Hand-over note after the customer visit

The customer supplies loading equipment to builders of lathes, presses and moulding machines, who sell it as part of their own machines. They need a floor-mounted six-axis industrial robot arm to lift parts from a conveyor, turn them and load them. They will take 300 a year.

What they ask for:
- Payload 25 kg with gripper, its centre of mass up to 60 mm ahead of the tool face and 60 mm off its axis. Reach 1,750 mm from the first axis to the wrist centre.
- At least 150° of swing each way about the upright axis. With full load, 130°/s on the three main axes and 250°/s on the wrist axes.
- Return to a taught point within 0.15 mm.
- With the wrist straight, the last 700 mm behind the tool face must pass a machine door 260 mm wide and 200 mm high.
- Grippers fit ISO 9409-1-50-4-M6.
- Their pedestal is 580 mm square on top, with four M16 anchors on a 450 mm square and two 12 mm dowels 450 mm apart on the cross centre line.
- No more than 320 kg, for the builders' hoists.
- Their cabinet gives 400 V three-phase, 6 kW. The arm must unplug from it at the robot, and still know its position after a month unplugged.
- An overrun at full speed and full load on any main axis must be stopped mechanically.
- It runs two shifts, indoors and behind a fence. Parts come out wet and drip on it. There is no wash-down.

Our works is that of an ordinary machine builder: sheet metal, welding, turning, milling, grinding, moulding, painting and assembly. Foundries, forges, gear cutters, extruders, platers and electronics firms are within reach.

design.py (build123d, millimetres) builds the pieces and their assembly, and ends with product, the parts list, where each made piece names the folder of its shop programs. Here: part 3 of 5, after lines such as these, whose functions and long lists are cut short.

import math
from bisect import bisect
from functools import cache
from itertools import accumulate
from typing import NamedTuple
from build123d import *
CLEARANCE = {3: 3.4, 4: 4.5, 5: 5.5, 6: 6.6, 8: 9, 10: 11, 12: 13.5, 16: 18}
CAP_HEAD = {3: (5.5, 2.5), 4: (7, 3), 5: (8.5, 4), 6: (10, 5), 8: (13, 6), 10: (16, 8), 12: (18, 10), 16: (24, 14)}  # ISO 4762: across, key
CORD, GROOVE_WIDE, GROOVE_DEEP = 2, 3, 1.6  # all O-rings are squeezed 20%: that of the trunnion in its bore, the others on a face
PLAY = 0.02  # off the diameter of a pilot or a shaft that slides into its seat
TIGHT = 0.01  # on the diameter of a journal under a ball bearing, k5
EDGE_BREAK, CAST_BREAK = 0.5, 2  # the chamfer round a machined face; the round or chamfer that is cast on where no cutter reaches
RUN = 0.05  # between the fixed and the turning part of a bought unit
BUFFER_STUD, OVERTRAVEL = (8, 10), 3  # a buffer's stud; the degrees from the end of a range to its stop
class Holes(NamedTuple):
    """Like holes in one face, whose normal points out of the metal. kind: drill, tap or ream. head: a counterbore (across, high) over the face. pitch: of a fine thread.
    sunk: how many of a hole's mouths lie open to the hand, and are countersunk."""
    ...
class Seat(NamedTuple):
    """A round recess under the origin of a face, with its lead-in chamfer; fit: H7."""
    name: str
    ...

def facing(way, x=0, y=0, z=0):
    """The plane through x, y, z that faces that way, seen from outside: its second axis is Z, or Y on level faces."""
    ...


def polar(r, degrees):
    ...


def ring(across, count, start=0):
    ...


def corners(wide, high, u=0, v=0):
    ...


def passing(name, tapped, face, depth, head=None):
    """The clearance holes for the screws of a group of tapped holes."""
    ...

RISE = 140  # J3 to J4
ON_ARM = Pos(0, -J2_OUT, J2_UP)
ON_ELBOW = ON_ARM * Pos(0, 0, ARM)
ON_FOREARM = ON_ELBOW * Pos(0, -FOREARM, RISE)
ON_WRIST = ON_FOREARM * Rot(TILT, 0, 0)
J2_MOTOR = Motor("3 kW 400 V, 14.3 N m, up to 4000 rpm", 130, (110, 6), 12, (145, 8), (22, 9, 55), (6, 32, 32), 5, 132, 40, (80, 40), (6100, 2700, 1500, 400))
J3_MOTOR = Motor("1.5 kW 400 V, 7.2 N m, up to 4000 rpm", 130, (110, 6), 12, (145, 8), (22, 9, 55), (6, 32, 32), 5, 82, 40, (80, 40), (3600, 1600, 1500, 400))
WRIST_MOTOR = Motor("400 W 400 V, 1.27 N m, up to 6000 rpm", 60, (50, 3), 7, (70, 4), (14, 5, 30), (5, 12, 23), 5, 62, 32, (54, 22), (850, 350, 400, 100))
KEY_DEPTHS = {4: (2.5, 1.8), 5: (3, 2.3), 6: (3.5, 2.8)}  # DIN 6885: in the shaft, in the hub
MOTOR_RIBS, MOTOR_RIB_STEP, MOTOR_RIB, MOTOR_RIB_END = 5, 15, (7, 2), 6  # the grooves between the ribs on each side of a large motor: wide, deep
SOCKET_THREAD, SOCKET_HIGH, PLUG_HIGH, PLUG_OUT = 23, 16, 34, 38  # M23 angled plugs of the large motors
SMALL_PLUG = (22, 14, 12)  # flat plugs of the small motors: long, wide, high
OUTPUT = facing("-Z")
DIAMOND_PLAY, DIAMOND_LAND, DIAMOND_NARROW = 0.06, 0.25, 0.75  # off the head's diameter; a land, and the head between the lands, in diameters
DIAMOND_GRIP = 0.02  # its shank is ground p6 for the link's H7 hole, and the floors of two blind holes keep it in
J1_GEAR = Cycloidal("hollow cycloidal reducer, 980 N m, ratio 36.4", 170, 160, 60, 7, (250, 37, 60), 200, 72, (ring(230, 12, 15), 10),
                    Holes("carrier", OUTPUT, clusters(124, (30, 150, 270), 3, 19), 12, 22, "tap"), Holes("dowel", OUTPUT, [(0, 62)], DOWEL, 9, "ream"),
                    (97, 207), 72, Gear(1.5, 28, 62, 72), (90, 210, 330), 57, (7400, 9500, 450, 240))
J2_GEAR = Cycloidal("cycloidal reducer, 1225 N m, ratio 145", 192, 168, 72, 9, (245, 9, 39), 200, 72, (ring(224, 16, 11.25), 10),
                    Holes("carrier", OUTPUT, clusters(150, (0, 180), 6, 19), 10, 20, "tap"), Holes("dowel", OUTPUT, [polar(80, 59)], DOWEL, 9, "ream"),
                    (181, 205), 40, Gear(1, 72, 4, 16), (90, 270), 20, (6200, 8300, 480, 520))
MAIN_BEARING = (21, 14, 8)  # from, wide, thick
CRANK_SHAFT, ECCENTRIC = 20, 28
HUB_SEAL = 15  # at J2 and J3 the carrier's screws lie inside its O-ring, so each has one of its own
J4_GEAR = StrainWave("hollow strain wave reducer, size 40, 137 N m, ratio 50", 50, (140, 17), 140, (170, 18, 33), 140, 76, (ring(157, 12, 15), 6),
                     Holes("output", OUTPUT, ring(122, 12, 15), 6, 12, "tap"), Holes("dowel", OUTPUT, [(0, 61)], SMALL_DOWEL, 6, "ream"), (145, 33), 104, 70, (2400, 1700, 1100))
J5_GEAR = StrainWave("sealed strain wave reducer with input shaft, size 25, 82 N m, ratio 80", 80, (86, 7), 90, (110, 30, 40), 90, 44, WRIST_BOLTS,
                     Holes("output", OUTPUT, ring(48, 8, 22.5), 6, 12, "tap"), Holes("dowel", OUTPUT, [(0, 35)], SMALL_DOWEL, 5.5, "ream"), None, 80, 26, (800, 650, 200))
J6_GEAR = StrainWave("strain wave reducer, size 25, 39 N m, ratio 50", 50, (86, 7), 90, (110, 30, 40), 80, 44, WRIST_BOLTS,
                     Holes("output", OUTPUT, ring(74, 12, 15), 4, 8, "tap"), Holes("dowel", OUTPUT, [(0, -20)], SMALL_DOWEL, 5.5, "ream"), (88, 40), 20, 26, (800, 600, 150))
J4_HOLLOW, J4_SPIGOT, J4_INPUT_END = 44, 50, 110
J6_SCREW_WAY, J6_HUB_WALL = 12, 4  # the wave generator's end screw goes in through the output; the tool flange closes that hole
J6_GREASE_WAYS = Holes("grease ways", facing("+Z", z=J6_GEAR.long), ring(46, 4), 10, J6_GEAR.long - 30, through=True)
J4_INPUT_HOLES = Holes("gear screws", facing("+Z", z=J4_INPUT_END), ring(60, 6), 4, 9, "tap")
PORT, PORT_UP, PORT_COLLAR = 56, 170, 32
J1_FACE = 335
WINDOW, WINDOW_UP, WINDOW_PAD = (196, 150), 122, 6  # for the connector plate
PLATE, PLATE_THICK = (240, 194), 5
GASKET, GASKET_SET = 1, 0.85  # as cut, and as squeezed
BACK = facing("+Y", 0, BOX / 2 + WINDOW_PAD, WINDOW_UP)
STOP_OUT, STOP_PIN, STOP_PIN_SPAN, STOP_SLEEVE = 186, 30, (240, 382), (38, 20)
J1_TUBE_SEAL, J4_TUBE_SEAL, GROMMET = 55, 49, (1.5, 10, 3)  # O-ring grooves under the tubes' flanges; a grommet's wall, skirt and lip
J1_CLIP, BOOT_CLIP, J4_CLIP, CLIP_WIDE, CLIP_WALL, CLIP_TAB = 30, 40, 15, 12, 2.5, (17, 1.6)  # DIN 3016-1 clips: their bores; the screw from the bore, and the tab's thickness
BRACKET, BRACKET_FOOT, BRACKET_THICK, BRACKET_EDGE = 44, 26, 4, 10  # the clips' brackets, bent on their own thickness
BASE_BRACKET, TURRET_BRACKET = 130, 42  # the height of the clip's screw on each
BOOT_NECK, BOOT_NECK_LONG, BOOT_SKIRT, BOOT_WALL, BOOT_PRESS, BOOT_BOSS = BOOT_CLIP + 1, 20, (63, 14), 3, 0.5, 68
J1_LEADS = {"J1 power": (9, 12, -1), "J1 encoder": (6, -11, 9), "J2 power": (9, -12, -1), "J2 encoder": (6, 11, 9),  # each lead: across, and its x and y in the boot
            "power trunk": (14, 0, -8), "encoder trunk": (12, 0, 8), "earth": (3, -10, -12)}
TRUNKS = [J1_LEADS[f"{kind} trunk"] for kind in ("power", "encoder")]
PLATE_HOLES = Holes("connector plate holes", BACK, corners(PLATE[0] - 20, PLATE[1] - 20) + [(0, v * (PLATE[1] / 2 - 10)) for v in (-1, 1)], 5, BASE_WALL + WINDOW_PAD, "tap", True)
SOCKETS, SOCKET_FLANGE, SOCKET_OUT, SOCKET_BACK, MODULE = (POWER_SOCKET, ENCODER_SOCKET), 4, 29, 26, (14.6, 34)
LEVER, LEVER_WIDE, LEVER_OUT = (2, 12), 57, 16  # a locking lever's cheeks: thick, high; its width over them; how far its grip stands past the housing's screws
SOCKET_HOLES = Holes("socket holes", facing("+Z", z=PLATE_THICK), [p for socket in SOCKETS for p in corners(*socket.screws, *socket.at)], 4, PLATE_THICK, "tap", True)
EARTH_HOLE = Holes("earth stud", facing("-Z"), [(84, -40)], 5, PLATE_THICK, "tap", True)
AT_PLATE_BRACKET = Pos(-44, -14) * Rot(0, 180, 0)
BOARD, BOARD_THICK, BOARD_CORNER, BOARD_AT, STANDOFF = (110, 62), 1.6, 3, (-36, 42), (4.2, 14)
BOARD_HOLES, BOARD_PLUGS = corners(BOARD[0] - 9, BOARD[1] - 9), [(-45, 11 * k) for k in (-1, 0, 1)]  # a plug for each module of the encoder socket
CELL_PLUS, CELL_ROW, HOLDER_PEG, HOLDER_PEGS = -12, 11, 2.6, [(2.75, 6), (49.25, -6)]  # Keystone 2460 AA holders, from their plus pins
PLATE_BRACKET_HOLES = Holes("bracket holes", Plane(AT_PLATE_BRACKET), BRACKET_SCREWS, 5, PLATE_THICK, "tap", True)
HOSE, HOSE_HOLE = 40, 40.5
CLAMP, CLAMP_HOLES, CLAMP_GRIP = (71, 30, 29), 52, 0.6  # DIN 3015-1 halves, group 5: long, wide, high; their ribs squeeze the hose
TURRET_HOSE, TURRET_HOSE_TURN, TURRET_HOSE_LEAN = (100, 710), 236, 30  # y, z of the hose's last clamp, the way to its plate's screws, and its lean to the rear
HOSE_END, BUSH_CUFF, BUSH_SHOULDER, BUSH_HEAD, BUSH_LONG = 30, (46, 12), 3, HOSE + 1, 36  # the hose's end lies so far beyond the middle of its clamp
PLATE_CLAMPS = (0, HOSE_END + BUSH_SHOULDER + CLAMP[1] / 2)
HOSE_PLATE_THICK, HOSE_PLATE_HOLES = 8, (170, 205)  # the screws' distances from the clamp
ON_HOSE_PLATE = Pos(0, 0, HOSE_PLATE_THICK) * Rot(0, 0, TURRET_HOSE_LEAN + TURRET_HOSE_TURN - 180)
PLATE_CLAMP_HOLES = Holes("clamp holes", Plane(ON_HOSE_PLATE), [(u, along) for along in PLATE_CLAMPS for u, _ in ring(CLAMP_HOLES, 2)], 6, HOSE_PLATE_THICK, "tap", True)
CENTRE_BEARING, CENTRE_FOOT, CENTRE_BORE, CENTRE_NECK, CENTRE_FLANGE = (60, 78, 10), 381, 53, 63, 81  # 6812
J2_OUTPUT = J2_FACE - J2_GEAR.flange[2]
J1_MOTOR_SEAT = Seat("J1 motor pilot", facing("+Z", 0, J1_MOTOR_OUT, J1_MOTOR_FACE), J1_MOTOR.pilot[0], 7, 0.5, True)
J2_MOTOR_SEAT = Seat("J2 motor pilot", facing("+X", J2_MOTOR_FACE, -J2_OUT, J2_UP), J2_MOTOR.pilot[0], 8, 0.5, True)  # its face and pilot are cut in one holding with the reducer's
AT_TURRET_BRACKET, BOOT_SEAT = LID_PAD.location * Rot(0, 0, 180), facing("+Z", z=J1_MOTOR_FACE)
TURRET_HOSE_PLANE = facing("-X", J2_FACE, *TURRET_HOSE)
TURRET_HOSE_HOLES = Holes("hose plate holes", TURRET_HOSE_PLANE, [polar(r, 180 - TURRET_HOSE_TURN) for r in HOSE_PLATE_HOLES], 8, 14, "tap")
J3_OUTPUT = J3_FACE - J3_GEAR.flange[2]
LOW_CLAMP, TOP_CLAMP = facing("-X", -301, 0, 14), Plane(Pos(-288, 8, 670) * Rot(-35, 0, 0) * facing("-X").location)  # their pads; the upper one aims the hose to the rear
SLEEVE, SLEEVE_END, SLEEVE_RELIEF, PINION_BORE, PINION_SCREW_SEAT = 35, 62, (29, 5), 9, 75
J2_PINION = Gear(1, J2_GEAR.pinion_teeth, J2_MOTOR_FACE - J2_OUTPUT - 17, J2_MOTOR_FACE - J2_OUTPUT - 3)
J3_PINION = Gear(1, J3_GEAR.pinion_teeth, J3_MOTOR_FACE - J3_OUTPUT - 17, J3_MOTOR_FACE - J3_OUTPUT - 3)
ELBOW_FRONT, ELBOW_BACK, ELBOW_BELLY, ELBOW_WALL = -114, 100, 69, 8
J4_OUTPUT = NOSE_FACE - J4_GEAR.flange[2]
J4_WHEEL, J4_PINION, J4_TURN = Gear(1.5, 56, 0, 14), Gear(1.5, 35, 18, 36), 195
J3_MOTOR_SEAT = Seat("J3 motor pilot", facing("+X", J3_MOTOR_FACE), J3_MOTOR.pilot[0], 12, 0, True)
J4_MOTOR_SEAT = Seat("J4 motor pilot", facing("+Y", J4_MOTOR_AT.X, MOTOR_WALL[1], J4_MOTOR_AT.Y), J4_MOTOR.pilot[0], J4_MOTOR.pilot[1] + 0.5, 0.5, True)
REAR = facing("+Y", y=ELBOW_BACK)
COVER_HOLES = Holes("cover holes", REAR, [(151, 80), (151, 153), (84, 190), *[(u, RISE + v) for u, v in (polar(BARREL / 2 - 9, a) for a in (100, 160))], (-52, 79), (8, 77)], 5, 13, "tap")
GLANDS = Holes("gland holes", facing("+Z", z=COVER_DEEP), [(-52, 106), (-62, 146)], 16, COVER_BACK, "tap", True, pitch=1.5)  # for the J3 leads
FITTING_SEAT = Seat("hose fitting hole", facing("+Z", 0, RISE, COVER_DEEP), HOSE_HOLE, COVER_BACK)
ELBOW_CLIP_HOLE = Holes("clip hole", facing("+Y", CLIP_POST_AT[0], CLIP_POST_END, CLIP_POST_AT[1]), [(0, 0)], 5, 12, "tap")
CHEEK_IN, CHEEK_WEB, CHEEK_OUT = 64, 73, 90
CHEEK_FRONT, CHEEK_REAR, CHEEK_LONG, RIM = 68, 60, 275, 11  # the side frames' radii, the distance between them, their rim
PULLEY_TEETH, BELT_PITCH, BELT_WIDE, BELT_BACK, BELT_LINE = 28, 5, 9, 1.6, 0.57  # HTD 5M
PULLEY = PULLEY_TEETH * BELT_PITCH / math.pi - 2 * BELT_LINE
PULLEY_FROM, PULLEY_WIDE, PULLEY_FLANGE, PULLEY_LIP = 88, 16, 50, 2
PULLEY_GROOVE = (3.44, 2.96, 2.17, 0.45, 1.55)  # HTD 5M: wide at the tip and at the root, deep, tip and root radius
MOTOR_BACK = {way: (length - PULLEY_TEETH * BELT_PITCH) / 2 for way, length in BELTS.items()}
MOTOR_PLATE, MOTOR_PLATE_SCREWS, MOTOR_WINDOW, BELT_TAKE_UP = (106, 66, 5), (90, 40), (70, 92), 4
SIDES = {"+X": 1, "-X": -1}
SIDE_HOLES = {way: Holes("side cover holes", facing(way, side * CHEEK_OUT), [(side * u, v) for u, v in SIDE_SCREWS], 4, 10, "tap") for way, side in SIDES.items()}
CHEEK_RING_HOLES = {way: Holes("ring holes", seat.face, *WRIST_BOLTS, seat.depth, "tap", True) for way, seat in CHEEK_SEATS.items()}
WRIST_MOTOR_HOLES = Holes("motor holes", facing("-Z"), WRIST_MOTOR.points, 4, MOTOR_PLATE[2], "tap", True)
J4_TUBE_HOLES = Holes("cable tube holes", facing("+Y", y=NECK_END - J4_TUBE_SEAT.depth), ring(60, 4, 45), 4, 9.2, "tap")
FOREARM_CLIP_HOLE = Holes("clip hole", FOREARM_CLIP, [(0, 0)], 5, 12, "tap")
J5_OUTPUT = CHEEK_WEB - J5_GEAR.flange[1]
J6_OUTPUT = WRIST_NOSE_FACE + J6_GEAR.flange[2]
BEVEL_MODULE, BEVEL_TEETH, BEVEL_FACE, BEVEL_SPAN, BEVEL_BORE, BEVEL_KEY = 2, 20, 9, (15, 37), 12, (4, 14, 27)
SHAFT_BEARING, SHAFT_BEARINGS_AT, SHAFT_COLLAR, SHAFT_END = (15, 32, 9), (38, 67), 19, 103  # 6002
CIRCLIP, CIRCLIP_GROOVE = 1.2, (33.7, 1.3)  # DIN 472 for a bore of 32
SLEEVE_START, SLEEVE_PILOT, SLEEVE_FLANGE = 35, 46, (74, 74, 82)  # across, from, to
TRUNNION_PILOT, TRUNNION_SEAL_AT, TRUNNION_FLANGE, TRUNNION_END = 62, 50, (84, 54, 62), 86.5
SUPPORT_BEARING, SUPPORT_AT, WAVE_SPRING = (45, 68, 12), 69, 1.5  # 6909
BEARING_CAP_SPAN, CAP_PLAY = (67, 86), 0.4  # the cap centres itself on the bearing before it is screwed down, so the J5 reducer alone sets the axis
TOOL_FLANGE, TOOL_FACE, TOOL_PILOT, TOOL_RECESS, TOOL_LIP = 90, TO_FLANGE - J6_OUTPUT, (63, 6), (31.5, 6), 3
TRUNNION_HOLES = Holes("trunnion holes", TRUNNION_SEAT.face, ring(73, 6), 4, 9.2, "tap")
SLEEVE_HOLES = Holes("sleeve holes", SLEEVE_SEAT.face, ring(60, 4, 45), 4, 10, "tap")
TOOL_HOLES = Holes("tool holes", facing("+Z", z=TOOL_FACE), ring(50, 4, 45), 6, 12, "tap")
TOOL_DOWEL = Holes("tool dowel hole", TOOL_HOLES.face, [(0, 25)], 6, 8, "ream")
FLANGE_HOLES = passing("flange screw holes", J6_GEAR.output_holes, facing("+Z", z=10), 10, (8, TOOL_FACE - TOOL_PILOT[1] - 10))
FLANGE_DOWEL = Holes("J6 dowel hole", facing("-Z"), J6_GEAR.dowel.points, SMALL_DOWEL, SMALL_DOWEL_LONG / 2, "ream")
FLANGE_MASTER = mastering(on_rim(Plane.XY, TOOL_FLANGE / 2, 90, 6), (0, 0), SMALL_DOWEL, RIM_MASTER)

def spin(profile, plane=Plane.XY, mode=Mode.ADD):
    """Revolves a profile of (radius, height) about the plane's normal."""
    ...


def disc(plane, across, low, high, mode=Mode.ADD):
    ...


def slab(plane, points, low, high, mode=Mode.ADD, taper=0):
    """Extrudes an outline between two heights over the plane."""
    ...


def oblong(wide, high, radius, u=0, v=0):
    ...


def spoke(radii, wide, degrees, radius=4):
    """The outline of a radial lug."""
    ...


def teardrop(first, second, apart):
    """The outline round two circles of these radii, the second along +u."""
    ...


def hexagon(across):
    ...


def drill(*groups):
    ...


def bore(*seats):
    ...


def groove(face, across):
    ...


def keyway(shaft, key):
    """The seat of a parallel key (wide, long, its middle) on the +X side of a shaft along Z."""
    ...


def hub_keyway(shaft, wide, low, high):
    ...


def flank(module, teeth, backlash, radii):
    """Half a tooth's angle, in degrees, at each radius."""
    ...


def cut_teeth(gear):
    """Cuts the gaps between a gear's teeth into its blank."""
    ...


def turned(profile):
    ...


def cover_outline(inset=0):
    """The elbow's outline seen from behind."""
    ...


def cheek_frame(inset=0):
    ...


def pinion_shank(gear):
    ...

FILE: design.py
def input_pinion_profile(motor, gear):
    """A sleeve that butts on the motor shaft's end, a shank through the reducer, and the teeth; the end screw sits deep in the shank."""
    r, (_, start, end), shank = motor.shaft[0] / 2, motor.shaft, pinion_shank(gear)
    start += 1
    return [(r + 0.5, start), (SLEEVE / 2, start), (SLEEVE / 2, SLEEVE_END), (shank, SLEEVE_END + 6), (shank, gear.low), (gear.tip, gear.low), (gear.tip, gear.high),
            (PINION_BORE / 2, gear.high), (PINION_BORE / 2, PINION_SCREW_SEAT), (CLEARANCE[5] / 2, PINION_SCREW_SEAT), (CLEARANCE[5] / 2, end),
            (SLEEVE_RELIEF[0] / 2, end), (SLEEVE_RELIEF[0] / 2, end - SLEEVE_RELIEF[1]), (r, end - SLEEVE_RELIEF[1]), (r, start + 0.5)]


def input_pinion(motor, gear):
    with BuildPart() as piece:
        spin(input_pinion_profile(motor, gear))
        hub_keyway(motor.shaft[0], motor.key[0], motor.shaft[1], motor.shaft[2] - 1)
        cut_teeth(gear)
    return piece.part


def make_j2_pinion():
    return input_pinion(J2_MOTOR, J2_PINION)


def make_j3_pinion():
    return input_pinion(J3_MOTOR, J3_PINION)


J4_WHEEL_PROFILE = [(J4_SPIGOT / 2 + 0.5, 0), (J4_WHEEL.tip, 0), (J4_WHEEL.tip, J4_WHEEL.high), (J4_SPIGOT / 2, J4_WHEEL.high), (J4_SPIGOT / 2, 0.5)]
J4_WHEEL_HOLES = passing("screw holes", J4_INPUT_HOLES, facing("+Z", z=J4_WHEEL.high), J4_WHEEL.high)


def make_j4_gear():
    with BuildPart() as gear:
        spin(J4_WHEEL_PROFILE)
        drill(J4_WHEEL_HOLES)
        cut_teeth(J4_WHEEL)
    return gear.part


SHAFT_START, SHAFT_JOURNAL, PULLEY_BORE = BEVEL_SPAN[0] + 0.5, (SHAFT_BEARING[0] + TIGHT) / 2, WRIST_MOTOR.shaft[0]
PULLEY_KEY = (*WRIST_MOTOR.key[:2], CHEEK_WEB + WRIST_MOTOR.key[2])
BEARINGS_END = SHAFT_BEARINGS_AT[1] + SHAFT_BEARING[2]
SHAFT_PROFILE = [(0, SHAFT_START), (BEVEL_BORE / 2 - 0.5, SHAFT_START), ((BEVEL_BORE - PLAY) / 2, SHAFT_START + 0.5), ((BEVEL_BORE - PLAY) / 2, SHAFT_BEARINGS_AT[0] + 0.3),
                 (SHAFT_JOURNAL - 0.3, SHAFT_BEARINGS_AT[0] + 0.3), (SHAFT_JOURNAL, SHAFT_BEARINGS_AT[0] + 0.6), (SHAFT_JOURNAL, SHAFT_BEARINGS_AT[0] + SHAFT_BEARING[2]),
                 (SHAFT_COLLAR / 2, SHAFT_BEARINGS_AT[0] + SHAFT_BEARING[2]), (SHAFT_COLLAR / 2, SHAFT_BEARINGS_AT[1]), (SHAFT_JOURNAL, SHAFT_BEARINGS_AT[1]),
                 (SHAFT_JOURNAL, PULLEY_FROM - 1.5), ((PULLEY_BORE - PLAY) / 2, PULLEY_FROM - 0.5), ((PULLEY_BORE - PLAY) / 2, SHAFT_END - 0.5), (PULLEY_BORE / 2 - 0.5, SHAFT_END), (0, SHAFT_END)]
SHAFT_HOLES = [Holes("end thread", facing(way, z=z), [(0, 0)], 5, 12, "tap") for way, z in (("-Z", SHAFT_START), ("+Z", SHAFT_END))]


def make_bevel_shaft():
    with BuildPart() as shaft:
        spin(SHAFT_PROFILE)
        keyway(BEVEL_BORE, BEVEL_KEY)
        keyway(PULLEY_BORE, PULLEY_KEY)
        drill(*SHAFT_HOLES)
    return shaft.part


def bearing_bore(end):
    """The bore for a bevel shaft's two bearings, from its mouth past the circlip groove to the shoulder."""
    r, slot = SHAFT_BEARING[1] / 2, CIRCLIP_GROOVE[0] / 2
    return [(r + 0.5, end), (r, end - 0.5), (r, BEARINGS_END + CIRCLIP_GROOVE[1]), (slot, BEARINGS_END + CIRCLIP_GROOVE[1]), (slot, BEARINGS_END), (r, BEARINGS_END),
            (r, SHAFT_BEARINGS_AT[0]), (r - 2.5, SHAFT_BEARINGS_AT[0]), (r - 2.5, SLEEVE_START)]


SLEEVE_PROFILE = [(SLEEVE_PILOT / 2 - 1, SLEEVE_START), ((SLEEVE_PILOT - PLAY) / 2, SLEEVE_START + 1), ((SLEEVE_PILOT - PLAY) / 2, SLEEVE_FLANGE[1]),
                  (SLEEVE_FLANGE[0] / 2, SLEEVE_FLANGE[1]), (SLEEVE_FLANGE[0] / 2, SLEEVE_FLANGE[2]), *bearing_bore(SLEEVE_FLANGE[2])]
SLEEVE_PASSING = passing("flange holes", SLEEVE_HOLES, facing("+Z", z=SLEEVE_FLANGE[2]), SLEEVE_FLANGE[2] - SLEEVE_FLANGE[1])
TRUNNION_JOURNAL, TRUNNION_GROOVE = (SUPPORT_BEARING[0] + TIGHT) / 2, (TRUNNION_PILOT - 2 * GROOVE_DEEP, TRUNNION_SEAL_AT - GROOVE_WIDE / 2, TRUNNION_SEAL_AT + GROOVE_WIDE / 2)
TRUNNION_PROFILE = [(SLEEVE_PILOT / 2 - 1, SLEEVE_START), (SLEEVE_PILOT / 2, SLEEVE_START + 1), (SLEEVE_PILOT / 2, 46), (TRUNNION_PILOT / 2 - 0.5, 46), ((TRUNNION_PILOT - PLAY) / 2, 46.5),
                    ((TRUNNION_PILOT - PLAY) / 2, TRUNNION_FLANGE[1]), (TRUNNION_FLANGE[0] / 2, TRUNNION_FLANGE[1]), (TRUNNION_FLANGE[0] / 2, TRUNNION_FLANGE[2]),
                    (SUPPORT_BEARING[0] / 2 + 3, TRUNNION_FLANGE[2]), (SUPPORT_BEARING[0] / 2 + 3, SUPPORT_AT), (TRUNNION_JOURNAL, SUPPORT_AT),
                    (TRUNNION_JOURNAL, TRUNNION_END - 0.5), (TRUNNION_JOURNAL - 0.5, TRUNNION_END), *bearing_bore(TRUNNION_END)]
TRUNNION_PASSING = passing("flange holes", TRUNNION_HOLES, facing("+Z", z=TRUNNION_FLANGE[2]), TRUNNION_FLANGE[2] - TRUNNION_FLANGE[1])
CAP_FLANGE_TOP, CAP_SHOULDER = CHEEK_WEB + 10, SUPPORT_AT + SUPPORT_BEARING[2] + WAVE_SPRING
BEARING_CAP_PROFILE = [(SUPPORT_BEARING[1] / 2 + 0.5, BEARING_CAP_SPAN[0]), (J5_GEAR.body / 2 - 0.7, BEARING_CAP_SPAN[0]), ((J5_GEAR.body - CAP_PLAY) / 2, BEARING_CAP_SPAN[0] + 0.5),
                       ((J5_GEAR.body - CAP_PLAY) / 2, CHEEK_WEB), (J5_GEAR.flange[0] / 2, CHEEK_WEB), (J5_GEAR.flange[0] / 2, CAP_FLANGE_TOP), (42, CAP_FLANGE_TOP), (40, BEARING_CAP_SPAN[1]),
                       (28, BEARING_CAP_SPAN[1]), (28, CAP_SHOULDER), (SUPPORT_BEARING[1] / 2, CAP_SHOULDER), (SUPPORT_BEARING[1] / 2, BEARING_CAP_SPAN[0] + 0.5)]
BEARING_CAP_HOLES = passing("flange holes", CHEEK_RING_HOLES["-X"], facing("+Z", z=CAP_FLANGE_TOP), CAP_FLANGE_TOP - CHEEK_WEB)


def flanged(profile, holes):
    with BuildPart() as piece:
        spin(profile)
        drill(holes)
    return piece.part


def make_bevel_sleeve():
    return flanged(SLEEVE_PROFILE, SLEEVE_PASSING)


def make_wrist_trunnion():
    with BuildPart() as trunnion:
        add(flanged(TRUNNION_PROFILE, TRUNNION_PASSING))
        spin(corners(2 * GROOVE_DEEP, GROOVE_WIDE, TRUNNION_PILOT / 2, TRUNNION_SEAL_AT), mode=Mode.SUBTRACT)
    return trunnion.part


def make_bearing_cap():
    return flanged(BEARING_CAP_PROFILE, BEARING_CAP_HOLES)


TOOL_SHOULDER = TOOL_FACE - TOOL_PILOT[1]
TOOL_PROFILE = [(0, 0), (J6_GEAR.output[0] / 2, 0), (J6_GEAR.output[0] / 2, 0.4 - TOOL_LIP), (J6_GEAR.output[0] / 2 + 0.4, -TOOL_LIP), (TOOL_FLANGE / 2 - EDGE_BREAK, -TOOL_LIP), (TOOL_FLANGE / 2, EDGE_BREAK - TOOL_LIP),
                (TOOL_FLANGE / 2, TOOL_SHOULDER - 1), (TOOL_FLANGE / 2 - 1, TOOL_SHOULDER), (TOOL_PILOT[0] / 2, TOOL_SHOULDER), (TOOL_PILOT[0] / 2, TOOL_FACE - 0.5), (TOOL_PILOT[0] / 2 - 0.5, TOOL_FACE),
                (TOOL_RECESS[0] / 2 + 0.5, TOOL_FACE), (TOOL_RECESS[0] / 2, TOOL_FACE - 0.5), (TOOL_RECESS[0] / 2, TOOL_FACE - TOOL_RECESS[1]), (0, TOOL_FACE - TOOL_RECESS[1])]


def make_tool_flange():
    with BuildPart() as flange:
        spin(TOOL_PROFILE)
        drill(FLANGE_HOLES, FLANGE_DOWEL, TOOL_HOLES, TOOL_DOWEL, FLANGE_MASTER)
    return flange.part


SPACER_LONG = PULLEY_FROM - CHEEK_WEB - WRIST_MOTOR.shaft[1]
SPACER, SPACER_BORE, SPACER_NOSE = 20, PULLEY_BORE + 0.2, (16.5, 1)  # the nose is narrower than the motor shaft's shoulder, and bears on nothing else
SPACER_PROFILE = [(SPACER_BORE / 2, 0), (SPACER_NOSE[0] / 2, 0), (SPACER_NOSE[0] / 2, SPACER_NOSE[1]), (SPACER / 2, SPACER_NOSE[1] + 2), (SPACER / 2, SPACER_LONG), (SPACER_BORE / 2, SPACER_LONG)]


def make_pulley_spacer():
    return turned(SPACER_PROFILE)


PIN_RADIUS, PIN_LONG = STOP_PIN / 2 - 0.1, STOP_PIN_SPAN[1] - STOP_PIN_SPAN[0]
PIN_PROFILE = [(0, 0), (PIN_RADIUS - 1, 0), (PIN_RADIUS, 1), (PIN_RADIUS, PIN_LONG - 1), (PIN_RADIUS - 1, PIN_LONG), (0, PIN_LONG)]
PIN_HOLE = Holes("end thread", facing("-Z"), [(0, 0)], 8, 14, "tap")


def make_j1_stop_pin():
    return flanged(PIN_PROFILE, PIN_HOLE)


# ================================================================ flat pieces
def make_motor_plate():
    with BuildPart() as plate:
        with BuildSketch():
            RectangleRounded(*MOTOR_PLATE[:2], 6)
            Circle(WRIST_MOTOR.pilot[0] / 2 + 0.2, mode=Mode.SUBTRACT)
            with Locations(*corners(*MOTOR_PLATE_SCREWS)):
                SlotCenterToCenter(BELT_TAKE_UP, CLEARANCE[5], mode=Mode.SUBTRACT)
        extrude(amount=MOTOR_PLATE[2])
        drill(WRIST_MOTOR_HOLES)
    return plate.part


def make_hose_plate():
    with BuildPart() as plate:
        head = [(ON_HOSE_PLATE * Pos(u, v)).position for u, v in corners(CLAMP[0] + 6, PLATE_CLAMPS[1] + CLAMP[1] + 6, 0, PLATE_CLAMPS[1] / 2)]
        tail = [(HOSE_PLATE_HOLES[1] + 13, side * 12, 10) for side in (-1, 1)]
        slab(Plane.XY, [(p.X, p.Y, 9) for p in head[1:] + head[:1]] + tail, 0, HOSE_PLATE_THICK)
        drill(Holes("screw holes", facing("+Z", z=HOSE_PLATE_THICK), [(r, 0) for r in HOSE_PLATE_HOLES], CLEARANCE[TURRET_HOSE_HOLES.d], HOSE_PLATE_THICK, through=True), PLATE_CLAMP_HOLES)
    return plate.part


BRACKET_FOOT_HOLES = passing("screw holes", PLATE_BRACKET_HOLES, facing("+Z", z=BRACKET_THICK), BRACKET_THICK)


def bracket_clip_hole(high):
    return Holes("clip hole", facing("-Y", BRACKET_EDGE - BRACKET / 2, 0, high), [(0, 0)], 5, BRACKET_THICK, "tap", True)


def clip_bracket(high):
    thick, top = BRACKET_THICK, high + BRACKET_EDGE
    with BuildPart() as bracket:
        slab(facing("+X"), [(0, 0, 2 * thick), (BRACKET_FOOT, 0), (BRACKET_FOOT, thick), (thick, thick, thick), (thick, top), (0, top)], -BRACKET / 2, BRACKET / 2)
        fillet([e for e in bracket.edges().filter_by(GeomType.LINE) if abs(e.length - thick) < 0.01], 4)
        drill(BRACKET_FOOT_HOLES, bracket_clip_hole(high))
    return bracket.part


def make_base_bracket():
    return clip_bracket(BASE_BRACKET)


def make_turret_bracket():
    return clip_bracket(TURRET_BRACKET)


STANDOFF_HOLES = Holes("standoff holes", facing("+Z", z=PLATE_THICK), [(u + BOARD_AT[0], v + BOARD_AT[1]) for u, v in BOARD_HOLES], STANDOFF[0], PLATE_THICK, "ream", True)


def make_connector_plate():
    with BuildPart() as plate:
        slab(Plane.XY, oblong(*PLATE, 10), 0, PLATE_THICK)
        top = facing("+Z", z=PLATE_THICK)
        for socket in SOCKETS:
            slab(Plane.XY, oblong(*socket.cut_out, 2, *socket.at), 0, PLATE_THICK, Mode.SUBTRACT)
        drill(passing("screw holes", PLATE_HOLES, top, PLATE_THICK), SOCKET_HOLES, EARTH_HOLE, PLATE_BRACKET_HOLES, STANDOFF_HOLES)
    return plate.part


def gasket(outer, inner, screws):
    with BuildPart() as piece:
        slab(Plane.XY, outer, 0, GASKET)
        slab(Plane.XY, inner, 0, GASKET, Mode.SUBTRACT)
        drill(passing("screw holes", screws, facing("+Z", z=GASKET), GASKET))
    return piece.part


def make_plate_gasket():
    return gasket(oblong(*PLATE, 10), oblong(*WINDOW, 14), PLATE_HOLES)


def make_side_gasket():
    return gasket(cheek_frame(), cheek_frame(RIM), SIDE_HOLES["+X"])


def make_elbow_gasket():
    with BuildPart() as piece:
        slab(Plane.XY, cover_outline(), 0, GASKET)
        with BuildPart(mode=Mode.SUBTRACT):
            slab(Plane.XY, cover_outline(ELBOW_WALL - 1), 0, GASKET)
            for u, v in COVER_HOLES.points:
                disc(facing("+Z", u, v), 20, 0, GASKET, Mode.SUBTRACT)
        drill(passing("screw holes", COVER_HOLES, facing("+Z", z=GASKET), GASKET))
    return piece.part


def make_battery_board():
    with BuildPart() as board:
        slab(Plane.XY, oblong(*BOARD, BOARD_CORNER), 0, BOARD_THICK)
        drill(Holes("screw holes", facing("+Z", z=BOARD_THICK), BOARD_HOLES, 3.2, BOARD_THICK, through=True),
              Holes("holder pegs", facing("+Z", z=BOARD_THICK), [(CELL_PLUS + u, row + v) for row in (-CELL_ROW, CELL_ROW) for u, v in HOLDER_PEGS], HOLDER_PEG, BOARD_THICK, through=True))
    return board.part


# ================================================================ moulded rubber pieces
def lead_holes(leads, low, high):
    for across, u, v in leads:
        disc(facing("+Z", u, v), across, low, high, Mode.SUBTRACT)


def make_j1_boot():
    """Its seat is z = 0."""
    (skirt, high), r, low = BOOT_SKIRT, BOOT_NECK / 2, TURRET_BRACKET - BOOT_NECK_LONG / 2
    with BuildPart() as boot:
        spin([(skirt / 2 - BOOT_WALL, -BOOT_PRESS, 1), (skirt / 2, -BOOT_PRESS), (skirt / 2, high, 6), (r, low, 3), (r, low + BOOT_NECK_LONG, 2), (0, low + BOOT_NECK_LONG),
              (0, low - BOOT_WALL), (r - 1.5, low - BOOT_WALL, 1), (skirt / 2 - BOOT_WALL, high - 1, 3)])
        lead_holes(J1_LEADS.values(), 0, low + BOOT_NECK_LONG)
    return boot.part


def make_hose_bush():
    """The hose's end is z = 0."""
    (cuff, long), bore, r = BUSH_CUFF, (HOSE - CLAMP_GRIP) / 2, BUSH_HEAD / 2
    with BuildPart() as bush:
        spin([(bore, -long, 1), (cuff / 2, -long), (cuff / 2, BUSH_SHOULDER, 1), (r, BUSH_SHOULDER), (r, BUSH_LONG, 2), (0, BUSH_LONG), (0, 0), (bore, 0)])
        lead_holes(TRUNKS, 0, BUSH_LONG)
    return bush.part


# ================================================================ bought units
def motor_casing(motor, low, high):
    """A length of the square casing, fluted at its corners for the screws."""
    side, flute = motor.size - 4, CAP_HEAD[motor.bolts[1]][0] + 4
    slab(Plane.XY, oblong(side, side, motor.size / 10), low, high)
    for turn in range(45, 360, 90):
        slab(Plane.XY, spoke((motor.bolts[0] / 2 - flute / 2, motor.size), flute, turn, flute / 2 - 0.5), low, high, Mode.SUBTRACT)


def motor_socket(motor, face):
    if motor.size > 100:
        slab(face, oblong(28, 28, 3), -8, 3)
        spin([(0, 3), (SOCKET_THREAD / 2, 3), (SOCKET_THREAD / 2, SOCKET_HIGH), (0, SOCKET_HIGH)], face)
    else:
        slab(face, oblong(SMALL_PLUG[0], SMALL_PLUG[1] + 2, 2), -8, 0)
        disc(face, 8, -6, 0, Mode.SUBTRACT)


def journal(motor):
    return motor.shaft[0] + 3


@cache
def make_stator(motor):
    with BuildPart() as stator:
        motor_casing(motor, -motor.stator, -motor.flange)
        if motor.size > 100:
            with BuildSketch(Plane.XY.offset(MOTOR_RIB_END - motor.stator)):
                with PolarLocations(motor.size / 2 - 2, 4):
                    with GridLocations(0, MOTOR_RIB_STEP, 1, MOTOR_RIBS):
                        Rectangle(2 * MOTOR_RIB[1], MOTOR_RIB[0])
            extrude(amount=motor.stator - motor.flange - 2 * MOTOR_RIB_END, mode=Mode.SUBTRACT)
        slab(Plane.XY, oblong(motor.size, motor.size, motor.size / 12), -motor.flange, 0)
        spin([(0, 0), ((motor.pilot[0] - PLAY) / 2, 0), ((motor.pilot[0] - PLAY) / 2, motor.pilot[1] - 0.5), (motor.pilot[0] / 2 - 0.5, motor.pilot[1]), (0, motor.pilot[1])])
        disc(Plane.XY, journal(motor) + RUN, -motor.stator, motor.pilot[1], Mode.SUBTRACT)
        disc(Plane.XY, motor.size / 2 + 1, 10 - motor.stator, -14, Mode.SUBTRACT)
        if motor is not WRIST_MOTOR:
            groove(Plane.XY, motor.seal)
        drill(Holes("flange holes", Plane.XY, motor.points, CLEARANCE[motor.bolts[1]], motor.flange, through=True))
    return stator.part


@cache
def make_rotor(motor):
    (across, shoulder, end), r, drum, tail = motor.shaft, journal(motor) / 2, motor.size / 4, -motor.stator - motor.brake - 6
    with BuildPart() as rotor:
        spin([(0, tail), (r, tail), (r, 10 + RUN - motor.stator), (drum, 10 + RUN - motor.stator), (drum, -14 - RUN), (r, -14 - RUN), (r, shoulder),
              ((across - PLAY) / 2, shoulder), ((across - PLAY) / 2, end - 0.5), (across / 2 - 0.5, end), (0, end)])
        keyway(across, motor.key)
        drill(motor.end_hole)
    return rotor.part


@cache
def make_brake(motor):
    with BuildPart() as brake:
        motor_casing(motor, -motor.stator - motor.brake, -motor.stator)
        motor_socket(motor, motor.sockets[0])
        disc(Plane.XY, journal(motor) + 1, -motor.stator - motor.brake, -motor.stator, Mode.SUBTRACT)
    return brake.part


@cache
def make_encoder(motor):
    (across, long), top, r = motor.encoder, -motor.stator - motor.brake, journal(motor) / 2 + 0.5
    with BuildPart() as encoder:
        spin([(0, top - long), (across / 2, top - long, across / 12), (across / 2, top), (r, top), (r, top - 7), (0, top - 7)])
        motor_socket(motor, motor.sockets[1])
    return encoder.part


def make_angled_plug():
    with BuildPart() as plug:
        spin([(SOCKET_THREAD / 2, 6), (13.5, 6), (13.5, 21), (11, 23), (11, PLUG_HIGH + 11, 6), (0, PLUG_HIGH + 11), (0, SOCKET_HIGH), (SOCKET_THREAD / 2, SOCKET_HIGH)])
        spin([(0, 0), (9, 0), (9, 20), (10.5, 20), (10.5, PLUG_OUT, 3), (0, PLUG_OUT)], facing("+X", z=PLUG_HIGH))
    return plug.part


def make_flat_plug():
    with BuildPart() as plug:
        slab(Plane.XY, oblong(*SMALL_PLUG[:2], 2), 0, SMALL_PLUG[2])
        disc(Plane.XY, 8, -5.5, 0)
    return plug.part


def main_bearings(gear):
    """Where the two main bearings start."""
    return MAIN_BEARING[0], gear.carrier_long - MAIN_BEARING[1] - 2


def disc_room(gear):
    first, second = main_bearings(gear)
    return gear.crank_out + ECCENTRIC / 2 + 1, first + MAIN_BEARING[1] + 2, second - 2


def make_cycloidal_case(gear):
    (across, low, high), wide, r = gear.flange, MAIN_BEARING[1], (gear.pilot - PLAY) / 2
    seat, (first, second), (web, start, end) = gear.core / 2 + MAIN_BEARING[2], main_bearings(gear), disc_room(gear)
    with BuildPart() as case:
        spin([(0, low), (across / 2 - 1, low), (across / 2, low + 1), (across / 2, high), (r, high), (r, gear.long - 1), (r - 1, gear.long), (0, gear.long)])
        if gear.front < low:
            disc(Plane.XY, gear.pilot, gear.front, low)
        spin([(0, 0), (gear.output / 2 + 1, 0), (gear.output / 2 + 1, first - 1), (seat, first - 1), (seat, first + wide), (gear.core / 2 + 3, first + wide), (gear.core / 2 + 3, start + 0.5),
              (web, start + 0.5), (web, end - 0.5), (gear.core / 2 + 3, end - 0.5), (gear.core / 2 + 3, second), (seat, second), (seat, gear.long), (0, gear.long)], mode=Mode.SUBTRACT)
        groove(facing("+Z", z=high), gear.seals[1])
        sunk = 11 * (gear is J2_GEAR)
        drill(Holes("case holes", facing("-Z", z=low + sunk), gear.case_bolts[0], CLEARANCE[gear.case_bolts[1]], high - low - sunk, through=True, head=(17.5, sunk) if sunk else None))
    return case.part


def make_cycloidal_carrier(gear):
    r, core, wide, (first, second) = (gear.output - PLAY) / 2, gear.core / 2, MAIN_BEARING[1], main_bearings(gear)
    with BuildPart() as carrier:
        spin([(0, 0), (r - 1, 0), (r, 1), (r, first - 2), (core + 2, first - 2), (core + 2, gear.carrier_long), (0, gear.carrier_long)])
        for start in (first, second):
            spin(corners(4, wide + RUN, core + 2, start + wide / 2), mode=Mode.SUBTRACT)
        web, low, high = disc_room(gear)
        spin([(web - 3, low), (core + 3, low), (core + 3, high), (web - 3, high)], mode=Mode.SUBTRACT)
        if gear is J1_GEAR:
            disc(Plane.XY, 71, 0, gear.long, Mode.SUBTRACT)
            bore(Seat("centre gear bearing", facing("+Z", z=gear.carrier_long), CENTRE_BEARING[1], J1_FACE + gear.carrier_long - CENTRE_FOOT, 0.5))
        else:
            disc(Plane.XY, 42, 0, gear.long, Mode.SUBTRACT)
        for turn in gear.cranks:
            axis = facing("+Z", *polar(gear.crank_out, turn))
            disc(axis, CRANK_SHAFT + RUN, 14, gear.carrier_long, Mode.SUBTRACT)
            disc(axis, ECCENTRIC + 1, low, high, Mode.SUBTRACT)
            if gear is not J1_GEAR:
                disc(axis, 2 * gear.crank.tip + 3, 0, gear.crank.high + 2, Mode.SUBTRACT)
        groove(OUTPUT, gear.seals[0])
        for point in gear.carrier_holes.points * (gear is not J1_GEAR):
            groove(OUTPUT.shift_origin(OUTPUT.from_local_coords(point)), HUB_SEAL)
        drill(gear.carrier_holes, gear.dowel)
    return carrier.part


def make_main_bearing(gear):
    return turned(corners(MAIN_BEARING[2] - RUN, MAIN_BEARING[1], gear.core / 2 + (MAIN_BEARING[2] + RUN) / 2, MAIN_BEARING[1] / 2))


def make_crank(gear):
    """A crankshaft with its spur gear and its eccentrics."""
    with BuildPart() as crank:
        disc(Plane.XY, 2 * gear.crank.tip, gear.crank.low, gear.crank.high)
        cut_teeth(gear.crank)
        disc(Plane.XY, CRANK_SHAFT, 15, max(gear.carrier_long - 2, gear.crank.low))
        disc(Plane.XY, ECCENTRIC, disc_room(gear)[1] + RUN, disc_room(gear)[2] - RUN)
    return crank.part


def wave_inside(gear):
    """The cross-roller ring's radius and end, and the wave generator's cam: radius, from, to."""
    ring_end = 45 if gear is J4_GEAR else 20
    return gear.body / 2 - (10 if gear is J4_GEAR else 5), ring_end, (0.35 * gear.body, ring_end + 1, ring_end + 10)


def make_wave_case(gear):
    (across, low, high), r, (inner, end, cam), front = gear.flange, (gear.body - PLAY) / 2, wave_inside(gear), gear.output[1] + 1
    pilot = (gear.pilot - PLAY) / 2
    with BuildPart() as case:
        spin([(0, low), (across / 2 - 0.5, low), (across / 2, low + 0.5), (across / 2, high), (pilot, high), (pilot, gear.long - 0.5), (pilot - 0.5, gear.long), (0, gear.long)])
        if front < low:
            spin([(0, front), (r - 1, front), (r, front + 1), (r, low), (0, low)])
        disc(Plane.XY, 2 * inner + RUN, 0, end, Mode.SUBTRACT)
        disc(Plane.XY, 2 * inner + 5, end - 8 - RUN, end - 3 + RUN, Mode.SUBTRACT)
        disc(Plane.XY, 2 * cam[0] + 2, end, cam[2] + RUN, Mode.SUBTRACT)
        disc(Plane.XY, gear.generator + RUN, end, gear.long, Mode.SUBTRACT)
        if gear is J6_GEAR:
            drill(J6_GREASE_WAYS)
        if gear.seal:
            groove(facing("+Z", z=gear.seal[1]), gear.seal[0])
        drill(Holes("case holes", facing("-Z", z=low), gear.case_bolts[0], CLEARANCE[gear.case_bolts[1]], high - low, through=True))
    return case.part


def make_wave_output(gear):
    r, long, (inner, end, _) = (gear.output[0] - PLAY) / 2, gear.output[1], wave_inside(gear)
    with BuildPart() as output:
        spin([(0, 0), (r - 0.5, 0), (r, 0.5), (r, long), (inner, long), (inner, end - 8), (inner + 2, end - 8), (inner + 2, end - 3), (inner, end - 3), (inner, end - RUN), (0, end - RUN)])
        if gear is J4_GEAR:
            disc(Plane.XY, 96, 0, 10, Mode.SUBTRACT)
            disc(Plane.XY, gear.generator + RUN, 0, end, Mode.SUBTRACT)
        if gear is J6_GEAR:
            disc(Plane.XY, J6_SCREW_WAY, 0, end, Mode.SUBTRACT)
        if gear.output_seal:
            groove(OUTPUT, gear.output_seal)
        drill(gear.output_holes, gear.dowel)
    return output.part


J5_INPUT_HOLE = Holes("shaft end", facing("+Z", z=SHAFT_END - J5_OUTPUT), [(0, 0)], 5, 12, "tap")


def make_wave_generator(gear):
    cam, low, high = wave_inside(gear)[2]
    with BuildPart() as generator:
        disc(Plane.XY, 2 * cam, low - 1, high)
        if gear is J4_GEAR:
            disc(Plane.XY, gear.generator, 12, J4_INPUT_END)
            disc(Plane.XY, J4_SPIGOT - PLAY, J4_INPUT_END, J4_INPUT_END + 5)
            disc(Plane.XY, J4_HOLLOW, 0, J4_INPUT_END + 5, Mode.SUBTRACT)
            drill(J4_INPUT_HOLES)
        elif gear is J5_GEAR:
            disc(Plane.XY, gear.generator, high, PULLEY_FROM - J5_OUTPUT)
            disc(Plane.XY, PULLEY_BORE - PLAY, high, SHAFT_END - J5_OUTPUT)
            keyway(PULLEY_BORE, (*PULLEY_KEY[:2], PULLEY_KEY[2] - J5_OUTPUT))
            drill(J5_INPUT_HOLE)
        else:
            hub = J6_OUTPUT - PULLEY_FROM
            floor = hub - PULLEY_WIDE
            disc(Plane.XY, gear.generator, high, hub)
            bore(Seat("bore", facing("+Z", z=hub), PULLEY_BORE, PULLEY_WIDE, 0.5))
            hub_keyway(PULLEY_BORE, PULLEY_KEY[0], floor, hub)
            drill(Holes("end screw hole", facing("-Z", z=floor - J6_HUB_WALL), [(0, 0)], CLEARANCE[5], J6_HUB_WALL, through=True, head=(J6_SCREW_WAY, floor - low)))
    return generator.part

def make_bevel_gear():
    """A mitre gear with its apex at the origin."""
    pitch = BEVEL_MODULE * BEVEL_TEETH / 2
    cone, near = pitch * math.sqrt(2), 1 - BEVEL_FACE / (pitch * math.sqrt(2))
    back = lambda height, k=1: (k * (pitch + height / math.sqrt(2)), k * (pitch - height / math.sqrt(2)))
    radii = [cone + BEVEL_MODULE * h for h in (-1.25, -0.6, 0, 0.6, 1.4)]
    virtual = BEVEL_TEETH * math.sqrt(2)
    side = [polar(r, 180 / virtual - half) for r, half in zip(radii, flank(BEVEL_MODULE, virtual, 0.2, radii))]
    rim = [Vector(back(u - cone)[0], way * v, back(u - cone)[1]) for way, points in ((1, side), (-1, side[::-1])) for u, v in points]
    gap = Solid.make_loft([Wire.make_polygon([p * k for p in rim]) for k in (near - 0.1, 1.1)], ruled=True)
    with BuildPart() as gear:
        spin([(BEVEL_BORE / 2, BEVEL_SPAN[0]), (back(-3, near)[0], BEVEL_SPAN[0]), back(BEVEL_MODULE, near), back(BEVEL_MODULE), back(-4.5), (12, back(-4.5)[1]), (12, BEVEL_SPAN[1]), (BEVEL_BORE / 2, BEVEL_SPAN[1])])
        hub_keyway(BEVEL_BORE, BEVEL_KEY[0], 0, BEVEL_SPAN[1])
        add([gap.rotate(Axis.Z, 360 / BEVEL_TEETH * (k + 0.5)) for k in range(BEVEL_TEETH)], mode=Mode.SUBTRACT)
    return gear.part


def make_pulley():
    """With its one flange at z = 0; the two pulleys of a belt have theirs on opposite sides."""
    mouth, root, deep, tip_radius, root_radius = PULLEY_GROOVE
    rim = math.sqrt(PULLEY ** 2 - mouth ** 2) / 2
    gap = [(rim, -mouth / 2, tip_radius), (PULLEY / 2 - deep, -root / 2, root_radius), (PULLEY / 2 - deep, root / 2, root_radius), (rim, mouth / 2, tip_radius)]
    with BuildPart() as pulley:
        spin([(0, 0), (PULLEY_FLANGE / 2, 0), (PULLEY_FLANGE / 2, PULLEY_LIP / 2), (PULLEY / 2 + 0.5, PULLEY_LIP), (0, PULLEY_LIP)])
        slab(Plane.XY, [(*tuple(Vector(u, v).rotate(Axis.Z, 360 * k / PULLEY_TEETH))[:2], r) for k in range(PULLEY_TEETH) for u, v, r in gap], PULLEY_LIP, PULLEY_WIDE)
        disc(Plane.XY, PULLEY_BORE, 0, PULLEY_WIDE, Mode.SUBTRACT)
        hub_keyway(PULLEY_BORE, WRIST_MOTOR.key[0], 0, PULLEY_WIDE)
    return pulley.part


def make_belt(way):
    """The belt's back, without its teeth"""
    with BuildPart() as belt:
        slab(Plane.XY, teardrop(PULLEY / 2 + BELT_BACK, PULLEY / 2 + BELT_BACK, MOTOR_BACK[way]), 0, BELT_WIDE)
        slab(Plane.XY, teardrop(PULLEY / 2, PULLEY / 2, MOTOR_BACK[way]), 0, BELT_WIDE, Mode.SUBTRACT)
    return belt.part


# ================================================================ standard parts
@cache
def make_ring(inside, outside, high):
    """A washer, a shim, a spacer or a bearing ring."""
    return turned(corners((outside - inside) / 2, high, (inside + outside) / 4, high / 2))


def bearing_ring(size, outer):
    """The inner ring with its row of balls, or the outer ring with its raceway."""
    inside, outside, high = size[0] / 2, size[1] / 2, size[2]
    split = inside + 0.32 * (outside - inside)
    track = [(split, 0), (split, 0.25 * high), (split + 0.2 * high, 0.4 * high), (split + 0.2 * high, 0.6 * high), (split, 0.75 * high), (split, high)]
    return turned([*track, *((outside if outer else inside, z) for z in (high, 0))])


def make_anchor_nut():
    with BuildPart() as nut:
        slab(Plane.XY, hexagon(24), 0, 14.8)
        spin([(8, 0), (11.5, 0), (14, 1.4), (14, 13.4), (11.5, 14.8), (8, 14.8)], mode=Mode.INTERSECT)
    return nut.part


@cache
def make_screw(d, long, standard="ISO4762"):
    head, key = CAP_HEAD[d]
    shank = [(0, -long), (d / 2 - min(0.12 * d, 0.6), -long), (d / 2, min(0.12 * d, 0.6) - long), (d / 2, 0)]
    with BuildPart() as screw:
        if standard == "ISO4762":
            spin([*shank, (head / 2, 0), (head / 2, 0.9 * d), (head / 2 - 0.09 * d, d), (0, d)])
            slab(Plane.XY, hexagon(key), 0.45 * d, d, Mode.SUBTRACT)
        elif standard == "ISO7380":
            spin([*shank, (0.95 * d, 0), (0.95 * d, 0.08 * d), (0.86 * d, 0.22 * d), (0.38 * d, 0.55 * d), (0, 0.55 * d)])
            slab(Plane.XY, hexagon(0.6 * d), 0.2 * d, d, Mode.SUBTRACT)
        else:
            spin([*shank, (0, 0)])
            slab(Plane.XY, hexagon(d / 2), -0.39 * d, 0, Mode.SUBTRACT)
    return screw.part


@cache
def make_dowel(d, long):
    return turned([(0, 0), (0.4 * d, 0), (d / 2, 0.1 * d), (d / 2, long - 0.1 * d), (0.4 * d, long), (0, long)])


@cache
def make_diamond_pin(d, long):
    """Its head is the lower half, with the lands along Y; the round shank is pressed into the link."""
    r, head, land, narrow = (d + DIAMOND_GRIP) / 2, (d - DIAMOND_PLAY) / 2, DIAMOND_LAND * d / 2, DIAMOND_NARROW * d / 2
    flank = math.sqrt(head ** 2 - land ** 2)
    with BuildPart() as pin:
        spin([(0, 0), (0.8 * r, 0), (head, 0.2 * r), (head, long / 2), (r, long / 2), (r, long - 0.2 * r), (0.8 * r, long), (0, long)])
        for side in (-1, 1):
            slab(Plane.XY, [(side * u, v) for u, v in ((land, -flank), (r, -r), (d, 0), (r, r), (land, flank), (narrow, 0))], 0, long / 2, Mode.SUBTRACT)
    return pin.part


@cache
def make_key(shaft, key):
    """A parallel key as it lies in its shaft."""
    wide, long, middle = key
    floor = shaft / 2 - KEY_DEPTHS[wide][0]
    with BuildPart() as piece:
        slab(facing("+X", z=middle), oblong(wide, long, wide / 2), floor, floor + wide)
    return piece.part


@cache
def make_o_ring(across):
    with BuildPart() as o_ring:
        Torus(across / 2, CORD / 2)
    return o_ring.part


def make_lip_seal(size):
    inside, outside, high = size[0] / 2, size[1] / 2, size[2]
    return turned([(outside, 0), (outside, high), (inside + 1.5, high), (inside - 0.1, 2), (inside + 1.5, 1), (inside + 2.6, high - 2), (outside - 1.5, high - 2), (outside - 1.5, 0)])


def make_circlip():
    with BuildPart() as clip:
        spin(corners(2.6, CIRCLIP, CIRCLIP_GROOVE[0] / 2 - 1.3, CIRCLIP / 2))
        slab(Plane.XY, corners(10, 9, CIRCLIP_GROOVE[0] / 2), 0, CIRCLIP, Mode.SUBTRACT)
    return clip.part


def make_buffer(buffers):
    (stud, long), r = BUFFER_STUD, buffers.across / 2
    return turned([(0, -long), (stud / 2 - 0.6, -long), (stud / 2, 0.6 - long), (stud / 2, 0), (r, 0), (r, buffers.high, 4), (0, buffers.high)])


def clip_middle(bore):
    """From the clip's screw."""
    return -bore / 2 - CLIP_TAB[0], 0, bore / 2 + CLIP_WALL


def make_clip(bore):
    """Its band and its rubber lining as one piece"""
    x, _, z = clip_middle(bore)
    with BuildPart() as clip:
        disc(facing("-Y", x, 0, z), bore + 2 * CLIP_WALL, -CLIP_WIDE / 2, CLIP_WIDE / 2)
        slab(Plane.XY, [(x, -CLIP_WIDE / 2), (CLIP_WIDE / 2, -CLIP_WIDE / 2, 5), (CLIP_WIDE / 2, CLIP_WIDE / 2, 5), (x, CLIP_WIDE / 2)], 0, CLIP_TAB[1])
        disc(facing("-Y", x, 0, z), bore, -CLIP_WIDE, CLIP_WIDE, Mode.SUBTRACT)
        disc(Plane.XY, 5.3, 0, CLIP_TAB[1], Mode.SUBTRACT)
    return clip.part


def make_clamp_half():
    with BuildPart() as half:
        slab(Plane.XY, oblong(*CLAMP[:2], 6), 0, CLAMP[2])
        disc(facing("+Y", z=CLAMP[2]), HOSE - CLAMP_GRIP, -CLAMP[1], CLAMP[1], Mode.SUBTRACT)
        drill(Holes("screw holes", facing("+Z", z=CLAMP[2]), ring(CLAMP_HOLES, 2), CLEARANCE[6], CLAMP[2], through=True))
    return half.part


FITTING_LONG, FITTING_THREAD, FITTING_BORE, HOSE_IN, LOCKNUT = 60, 15, 33, 24, (50, 6)
INSERT, INSERT_SPAN, INSERT_SQUEEZE = 36, (14, 32), 2.6  # the rubber insert of the fitting's strain relief; the cap squeezes it a tenth on both trunks, which it seals and grips


def make_hose_fitting():
    """Its body and the cap that squeezes the insert and holds the hose, as one piece"""
    with BuildPart() as fitting:
        spin([(0, -FITTING_THREAD), (HOSE / 2, -FITTING_THREAD), (HOSE / 2, 0), (25, 0), (25, FITTING_LONG, 3), (HOSE / 2 + 0.3, FITTING_LONG), (HOSE / 2 + 0.3, FITTING_LONG - HOSE_IN), (0, FITTING_LONG - HOSE_IN)])
        for low in (0, INSERT_SPAN[0] + 6):
            slab(Plane.XY, hexagon(52), low, low + 8)
        disc(Plane.XY, FITTING_BORE, -FITTING_THREAD, FITTING_LONG, Mode.SUBTRACT)
        disc(Plane.XY, INSERT, *INSERT_SPAN, Mode.SUBTRACT)
    return fitting.part


def make_fitting_insert():
    with BuildPart() as insert:
        disc(Plane.XY, INSERT + INSERT_SQUEEZE, *INSERT_SPAN)
        lead_holes(TRUNKS, *INSERT_SPAN)
    return insert.part


def make_grommet(bore, across):
    """For the mouth of a cable tube, which is z = 0; its skirt is squeezed into the bore."""
    wall, skirt, lip = GROMMET
    return turned([(bore / 2 - wall, -skirt), (bore / 2 + 0.2, -skirt), (bore / 2 + 0.2, 0), (across / 2, 0), (across / 2, lip, 1), (bore / 2 - wall, lip, 2)])


def make_base_cap():
    """For the hole in the base's front, whose mouth is z = 0; its ribs suit a cast bore, and are drawn squeezed."""
    r = PORT / 2
    ribs = [point for z in (-12.5, -8.5, -4.5) for point in ((r - 2, z), (r + 0.2, z), (r + 0.2, z + 1.5), (r - 2, z + 1.5))]
    return turned([(0, 0), (r - 5, 0), (r - 5, -14), (r - 2, -14), *ribs, (r - 2, 0), (r + 5, 0), (r + 5, 3, 1), (0, 3)])


def make_locknut():
    with BuildPart() as nut:
        slab(Plane.XY, hexagon(LOCKNUT[0]), -LOCKNUT[1], 0)
        disc(Plane.XY, HOSE, -LOCKNUT[1], 0, Mode.SUBTRACT)
    return nut.part


GLAND_HIGH = 25


def make_gland():
    with BuildPart() as gland:
        spin([(0, -8), (8, -8), (8, 0), (7.6, 0), (7.6, 5.5), (10.65, 5.5), (10.65, 20), (7.6, GLAND_HIGH), (0, GLAND_HIGH)])
        slab(Plane.XY, hexagon(19), 0, 3.5)
        disc(Plane.XY, 10, -8, 19, Mode.SUBTRACT)  # its insert closes on the lead above this bore
    return gland.part


def module_places(socket):
    return [(MODULE[0] * (k - (socket.modules - 1) / 2), 0) for k in range(socket.modules)]


def make_panel_socket(socket):
    """The housing with its frame and the modules that snap into it from behind, and its two locking levers, drawn shut; its contacts are left out"""
    (long, wide), inside = socket.screws, (socket.modules * MODULE[0] + 14, MODULE[1] + 2)
    with BuildPart() as housing:
        slab(Plane.XY, oblong(long + 10, wide + 11.4, 4), 0, SOCKET_FLANGE)
        slab(Plane.XY, oblong(long - 10, wide + 11.4, 6), SOCKET_FLANGE, SOCKET_OUT)
        for side in (-1, 1):
            pivot, grip = Vector(side * (long / 2 - 20), SOCKET_OUT - LEVER[1]), Vector(side * (long / 2 + LEVER_OUT), SOCKET_OUT + LEVER[1])
            with BuildSketch(*(facing("-Y", y=y) for y in (LEVER_WIDE / 2, LEVER[0] - LEVER_WIDE / 2))):
                SlotCenterPoint((pivot + grip) / 2, grip, LEVER[1])
            extrude(amount=LEVER[0])
            for pin in (pivot, grip):
                disc(facing("-Y", pin.X, 0, pin.Y), 8, -LEVER_WIDE / 2, LEVER_WIDE / 2)
        slab(Plane.XY, oblong(*inside, 3), SOCKET_OUT - 12, SOCKET_OUT, Mode.SUBTRACT)
        for u, v in module_places(socket):
            slab(Plane.XY, oblong(MODULE[0] - 0.4, MODULE[1], 1, u, v), -SOCKET_BACK, SOCKET_OUT - 4)
        drill(Holes("screw holes", facing("+Z", z=SOCKET_FLANGE), corners(long, wide), CLEARANCE[4], SOCKET_FLANGE, through=True))
    return housing.part


# ================================================================ where the units stand
def up(z):
    return Pos(0, 0, z)


def about(degrees):
    return Rot(0, 0, degrees)


HERE, FLIP = Location(), Rot(180, 0, 0)
AT_J1, AT_J2, AT_J3 = up(J1_FACE), ON_ARM * facing("+X", J2_OUTPUT).location, ON_ELBOW * facing("+X", J3_OUTPUT).location
AT_CENTRE = about(90)
AT_J4 = ON_ELBOW * facing("+Y", 0, J4_OUTPUT, RISE).location
AT_J5, AT_J5_OUTPUT = (on * facing("+X", J5_OUTPUT).location for on in (ON_FOREARM, ON_WRIST))
AT_J6 = ON_WRIST * facing("+Y", y=-J6_OUTPUT).location
AT_TOOL = ON_WRIST * facing("-Y", y=-J6_OUTPUT).location
AT_M1 = Plane(J1_MOTOR_SEAT.face.origin, (0, 1, 0), (0, 0, -1)).location
AT_M2 = Plane(J2_MOTOR_SEAT.face.origin, (0, 0, 1), (-1, 0, 0)).location
AT_M3 = ON_ELBOW * Plane(J3_MOTOR_SEAT.face.origin, (0, 0, 1), (-1, 0, 0)).location
AT_M4 = ON_ELBOW * facing("-Y", *J4_MOTOR_SEAT.face.origin).location
AT_M5, AT_M6 = (ON_FOREARM * facing(way, side * CHEEK_WEB, MOTOR_BACK[way]).location for way, side in SIDES.items())
AT_J4_WHEEL, AT_J4_ROTOR = AT_J4 * about(180 - J4_TURN), AT_M4 * about(J4_TURN)
AT_J4_TUBE = ON_FOREARM * J4_TUBE_HOLES.face.location
AT_CROSS_SHAFT = ON_WRIST * facing("-X").location
AT_SLEEVE = ON_WRIST * facing("-Y").location
AT_J6_SHAFT = AT_SLEEVE * about(180 / BEVEL_TEETH)
AT_LEFT, AT_RIGHT = ON_FOREARM * facing("-X").location, ON_FOREARM * facing("+X").location
AT_SIDE_GASKETS = [AT_RIGHT * up(CHEEK_OUT), AT_LEFT * about(180) * up(CHEEK_OUT)]
AT_PULLEYS = [AT_RIGHT * up(PULLEY_FROM), AT_M5 * up(PULLEY_FROM - CHEEK_WEB), AT_CROSS_SHAFT * up(PULLEY_FROM), AT_M6 * up(PULLEY_FROM - CHEEK_WEB)]
PULLEY_TURNS = [HERE, up(PULLEY_WIDE) * FLIP] * 2
BELT_FROM = PULLEY_FROM + (PULLEY_WIDE - BELT_WIDE) / 2
AT_ELBOW_COVER = ON_ELBOW * REAR.location * up(GASKET_SET)
AT_PLATE = BACK.location * up(GASKET_SET)
AT_BOARD = AT_PLATE * Pos(*BOARD_AT, PLATE_THICK - STANDOFF[1]) * Rot(0, 180, 0)
AT_HOSE_PLATE = TURRET_HOSE_PLANE.location * about(180 - TURRET_HOSE_TURN)
AT_FITTING = AT_ELBOW_COVER * FITTING_SEAT.face.location
AT_CLAMPS = [ON_ARM * LOW_CLAMP.location, ON_ARM * TOP_CLAMP.location, *(AT_HOSE_PLATE * ON_HOSE_PLATE * Pos(0, along) for along in PLATE_CLAMPS)]
AT_BUSH = AT_CLAMPS[2] * facing("+Y", 0, HOSE_END, CLAMP[2]).location * about(-90)
AT_STOP_PIN, AT_BASE_BRACKET = Pos(0, STOP_OUT, STOP_PIN_SPAN[0]), AT_PLATE * AT_PLATE_BRACKET
J1_CLIPS = [at * bracket_clip_hole(high).face.location for at, high in ((AT_BASE_BRACKET, BASE_BRACKET), (AT_TURRET_BRACKET, TURRET_BRACKET))]
J4_CLIPS = [on * hole.face.location * about(-90) for on, hole in ((ON_ELBOW, ELBOW_CLIP_HOLE), (ON_FOREARM, FOREARM_CLIP_HOLE))]
AT_GLANDS = [AT_ELBOW_COVER * GLANDS.face.location * Pos(*point) for point in GLANDS.points]
AT_SOCKETS = [AT_PLATE * Pos(*socket.at, PLATE_THICK) for socket in SOCKETS]
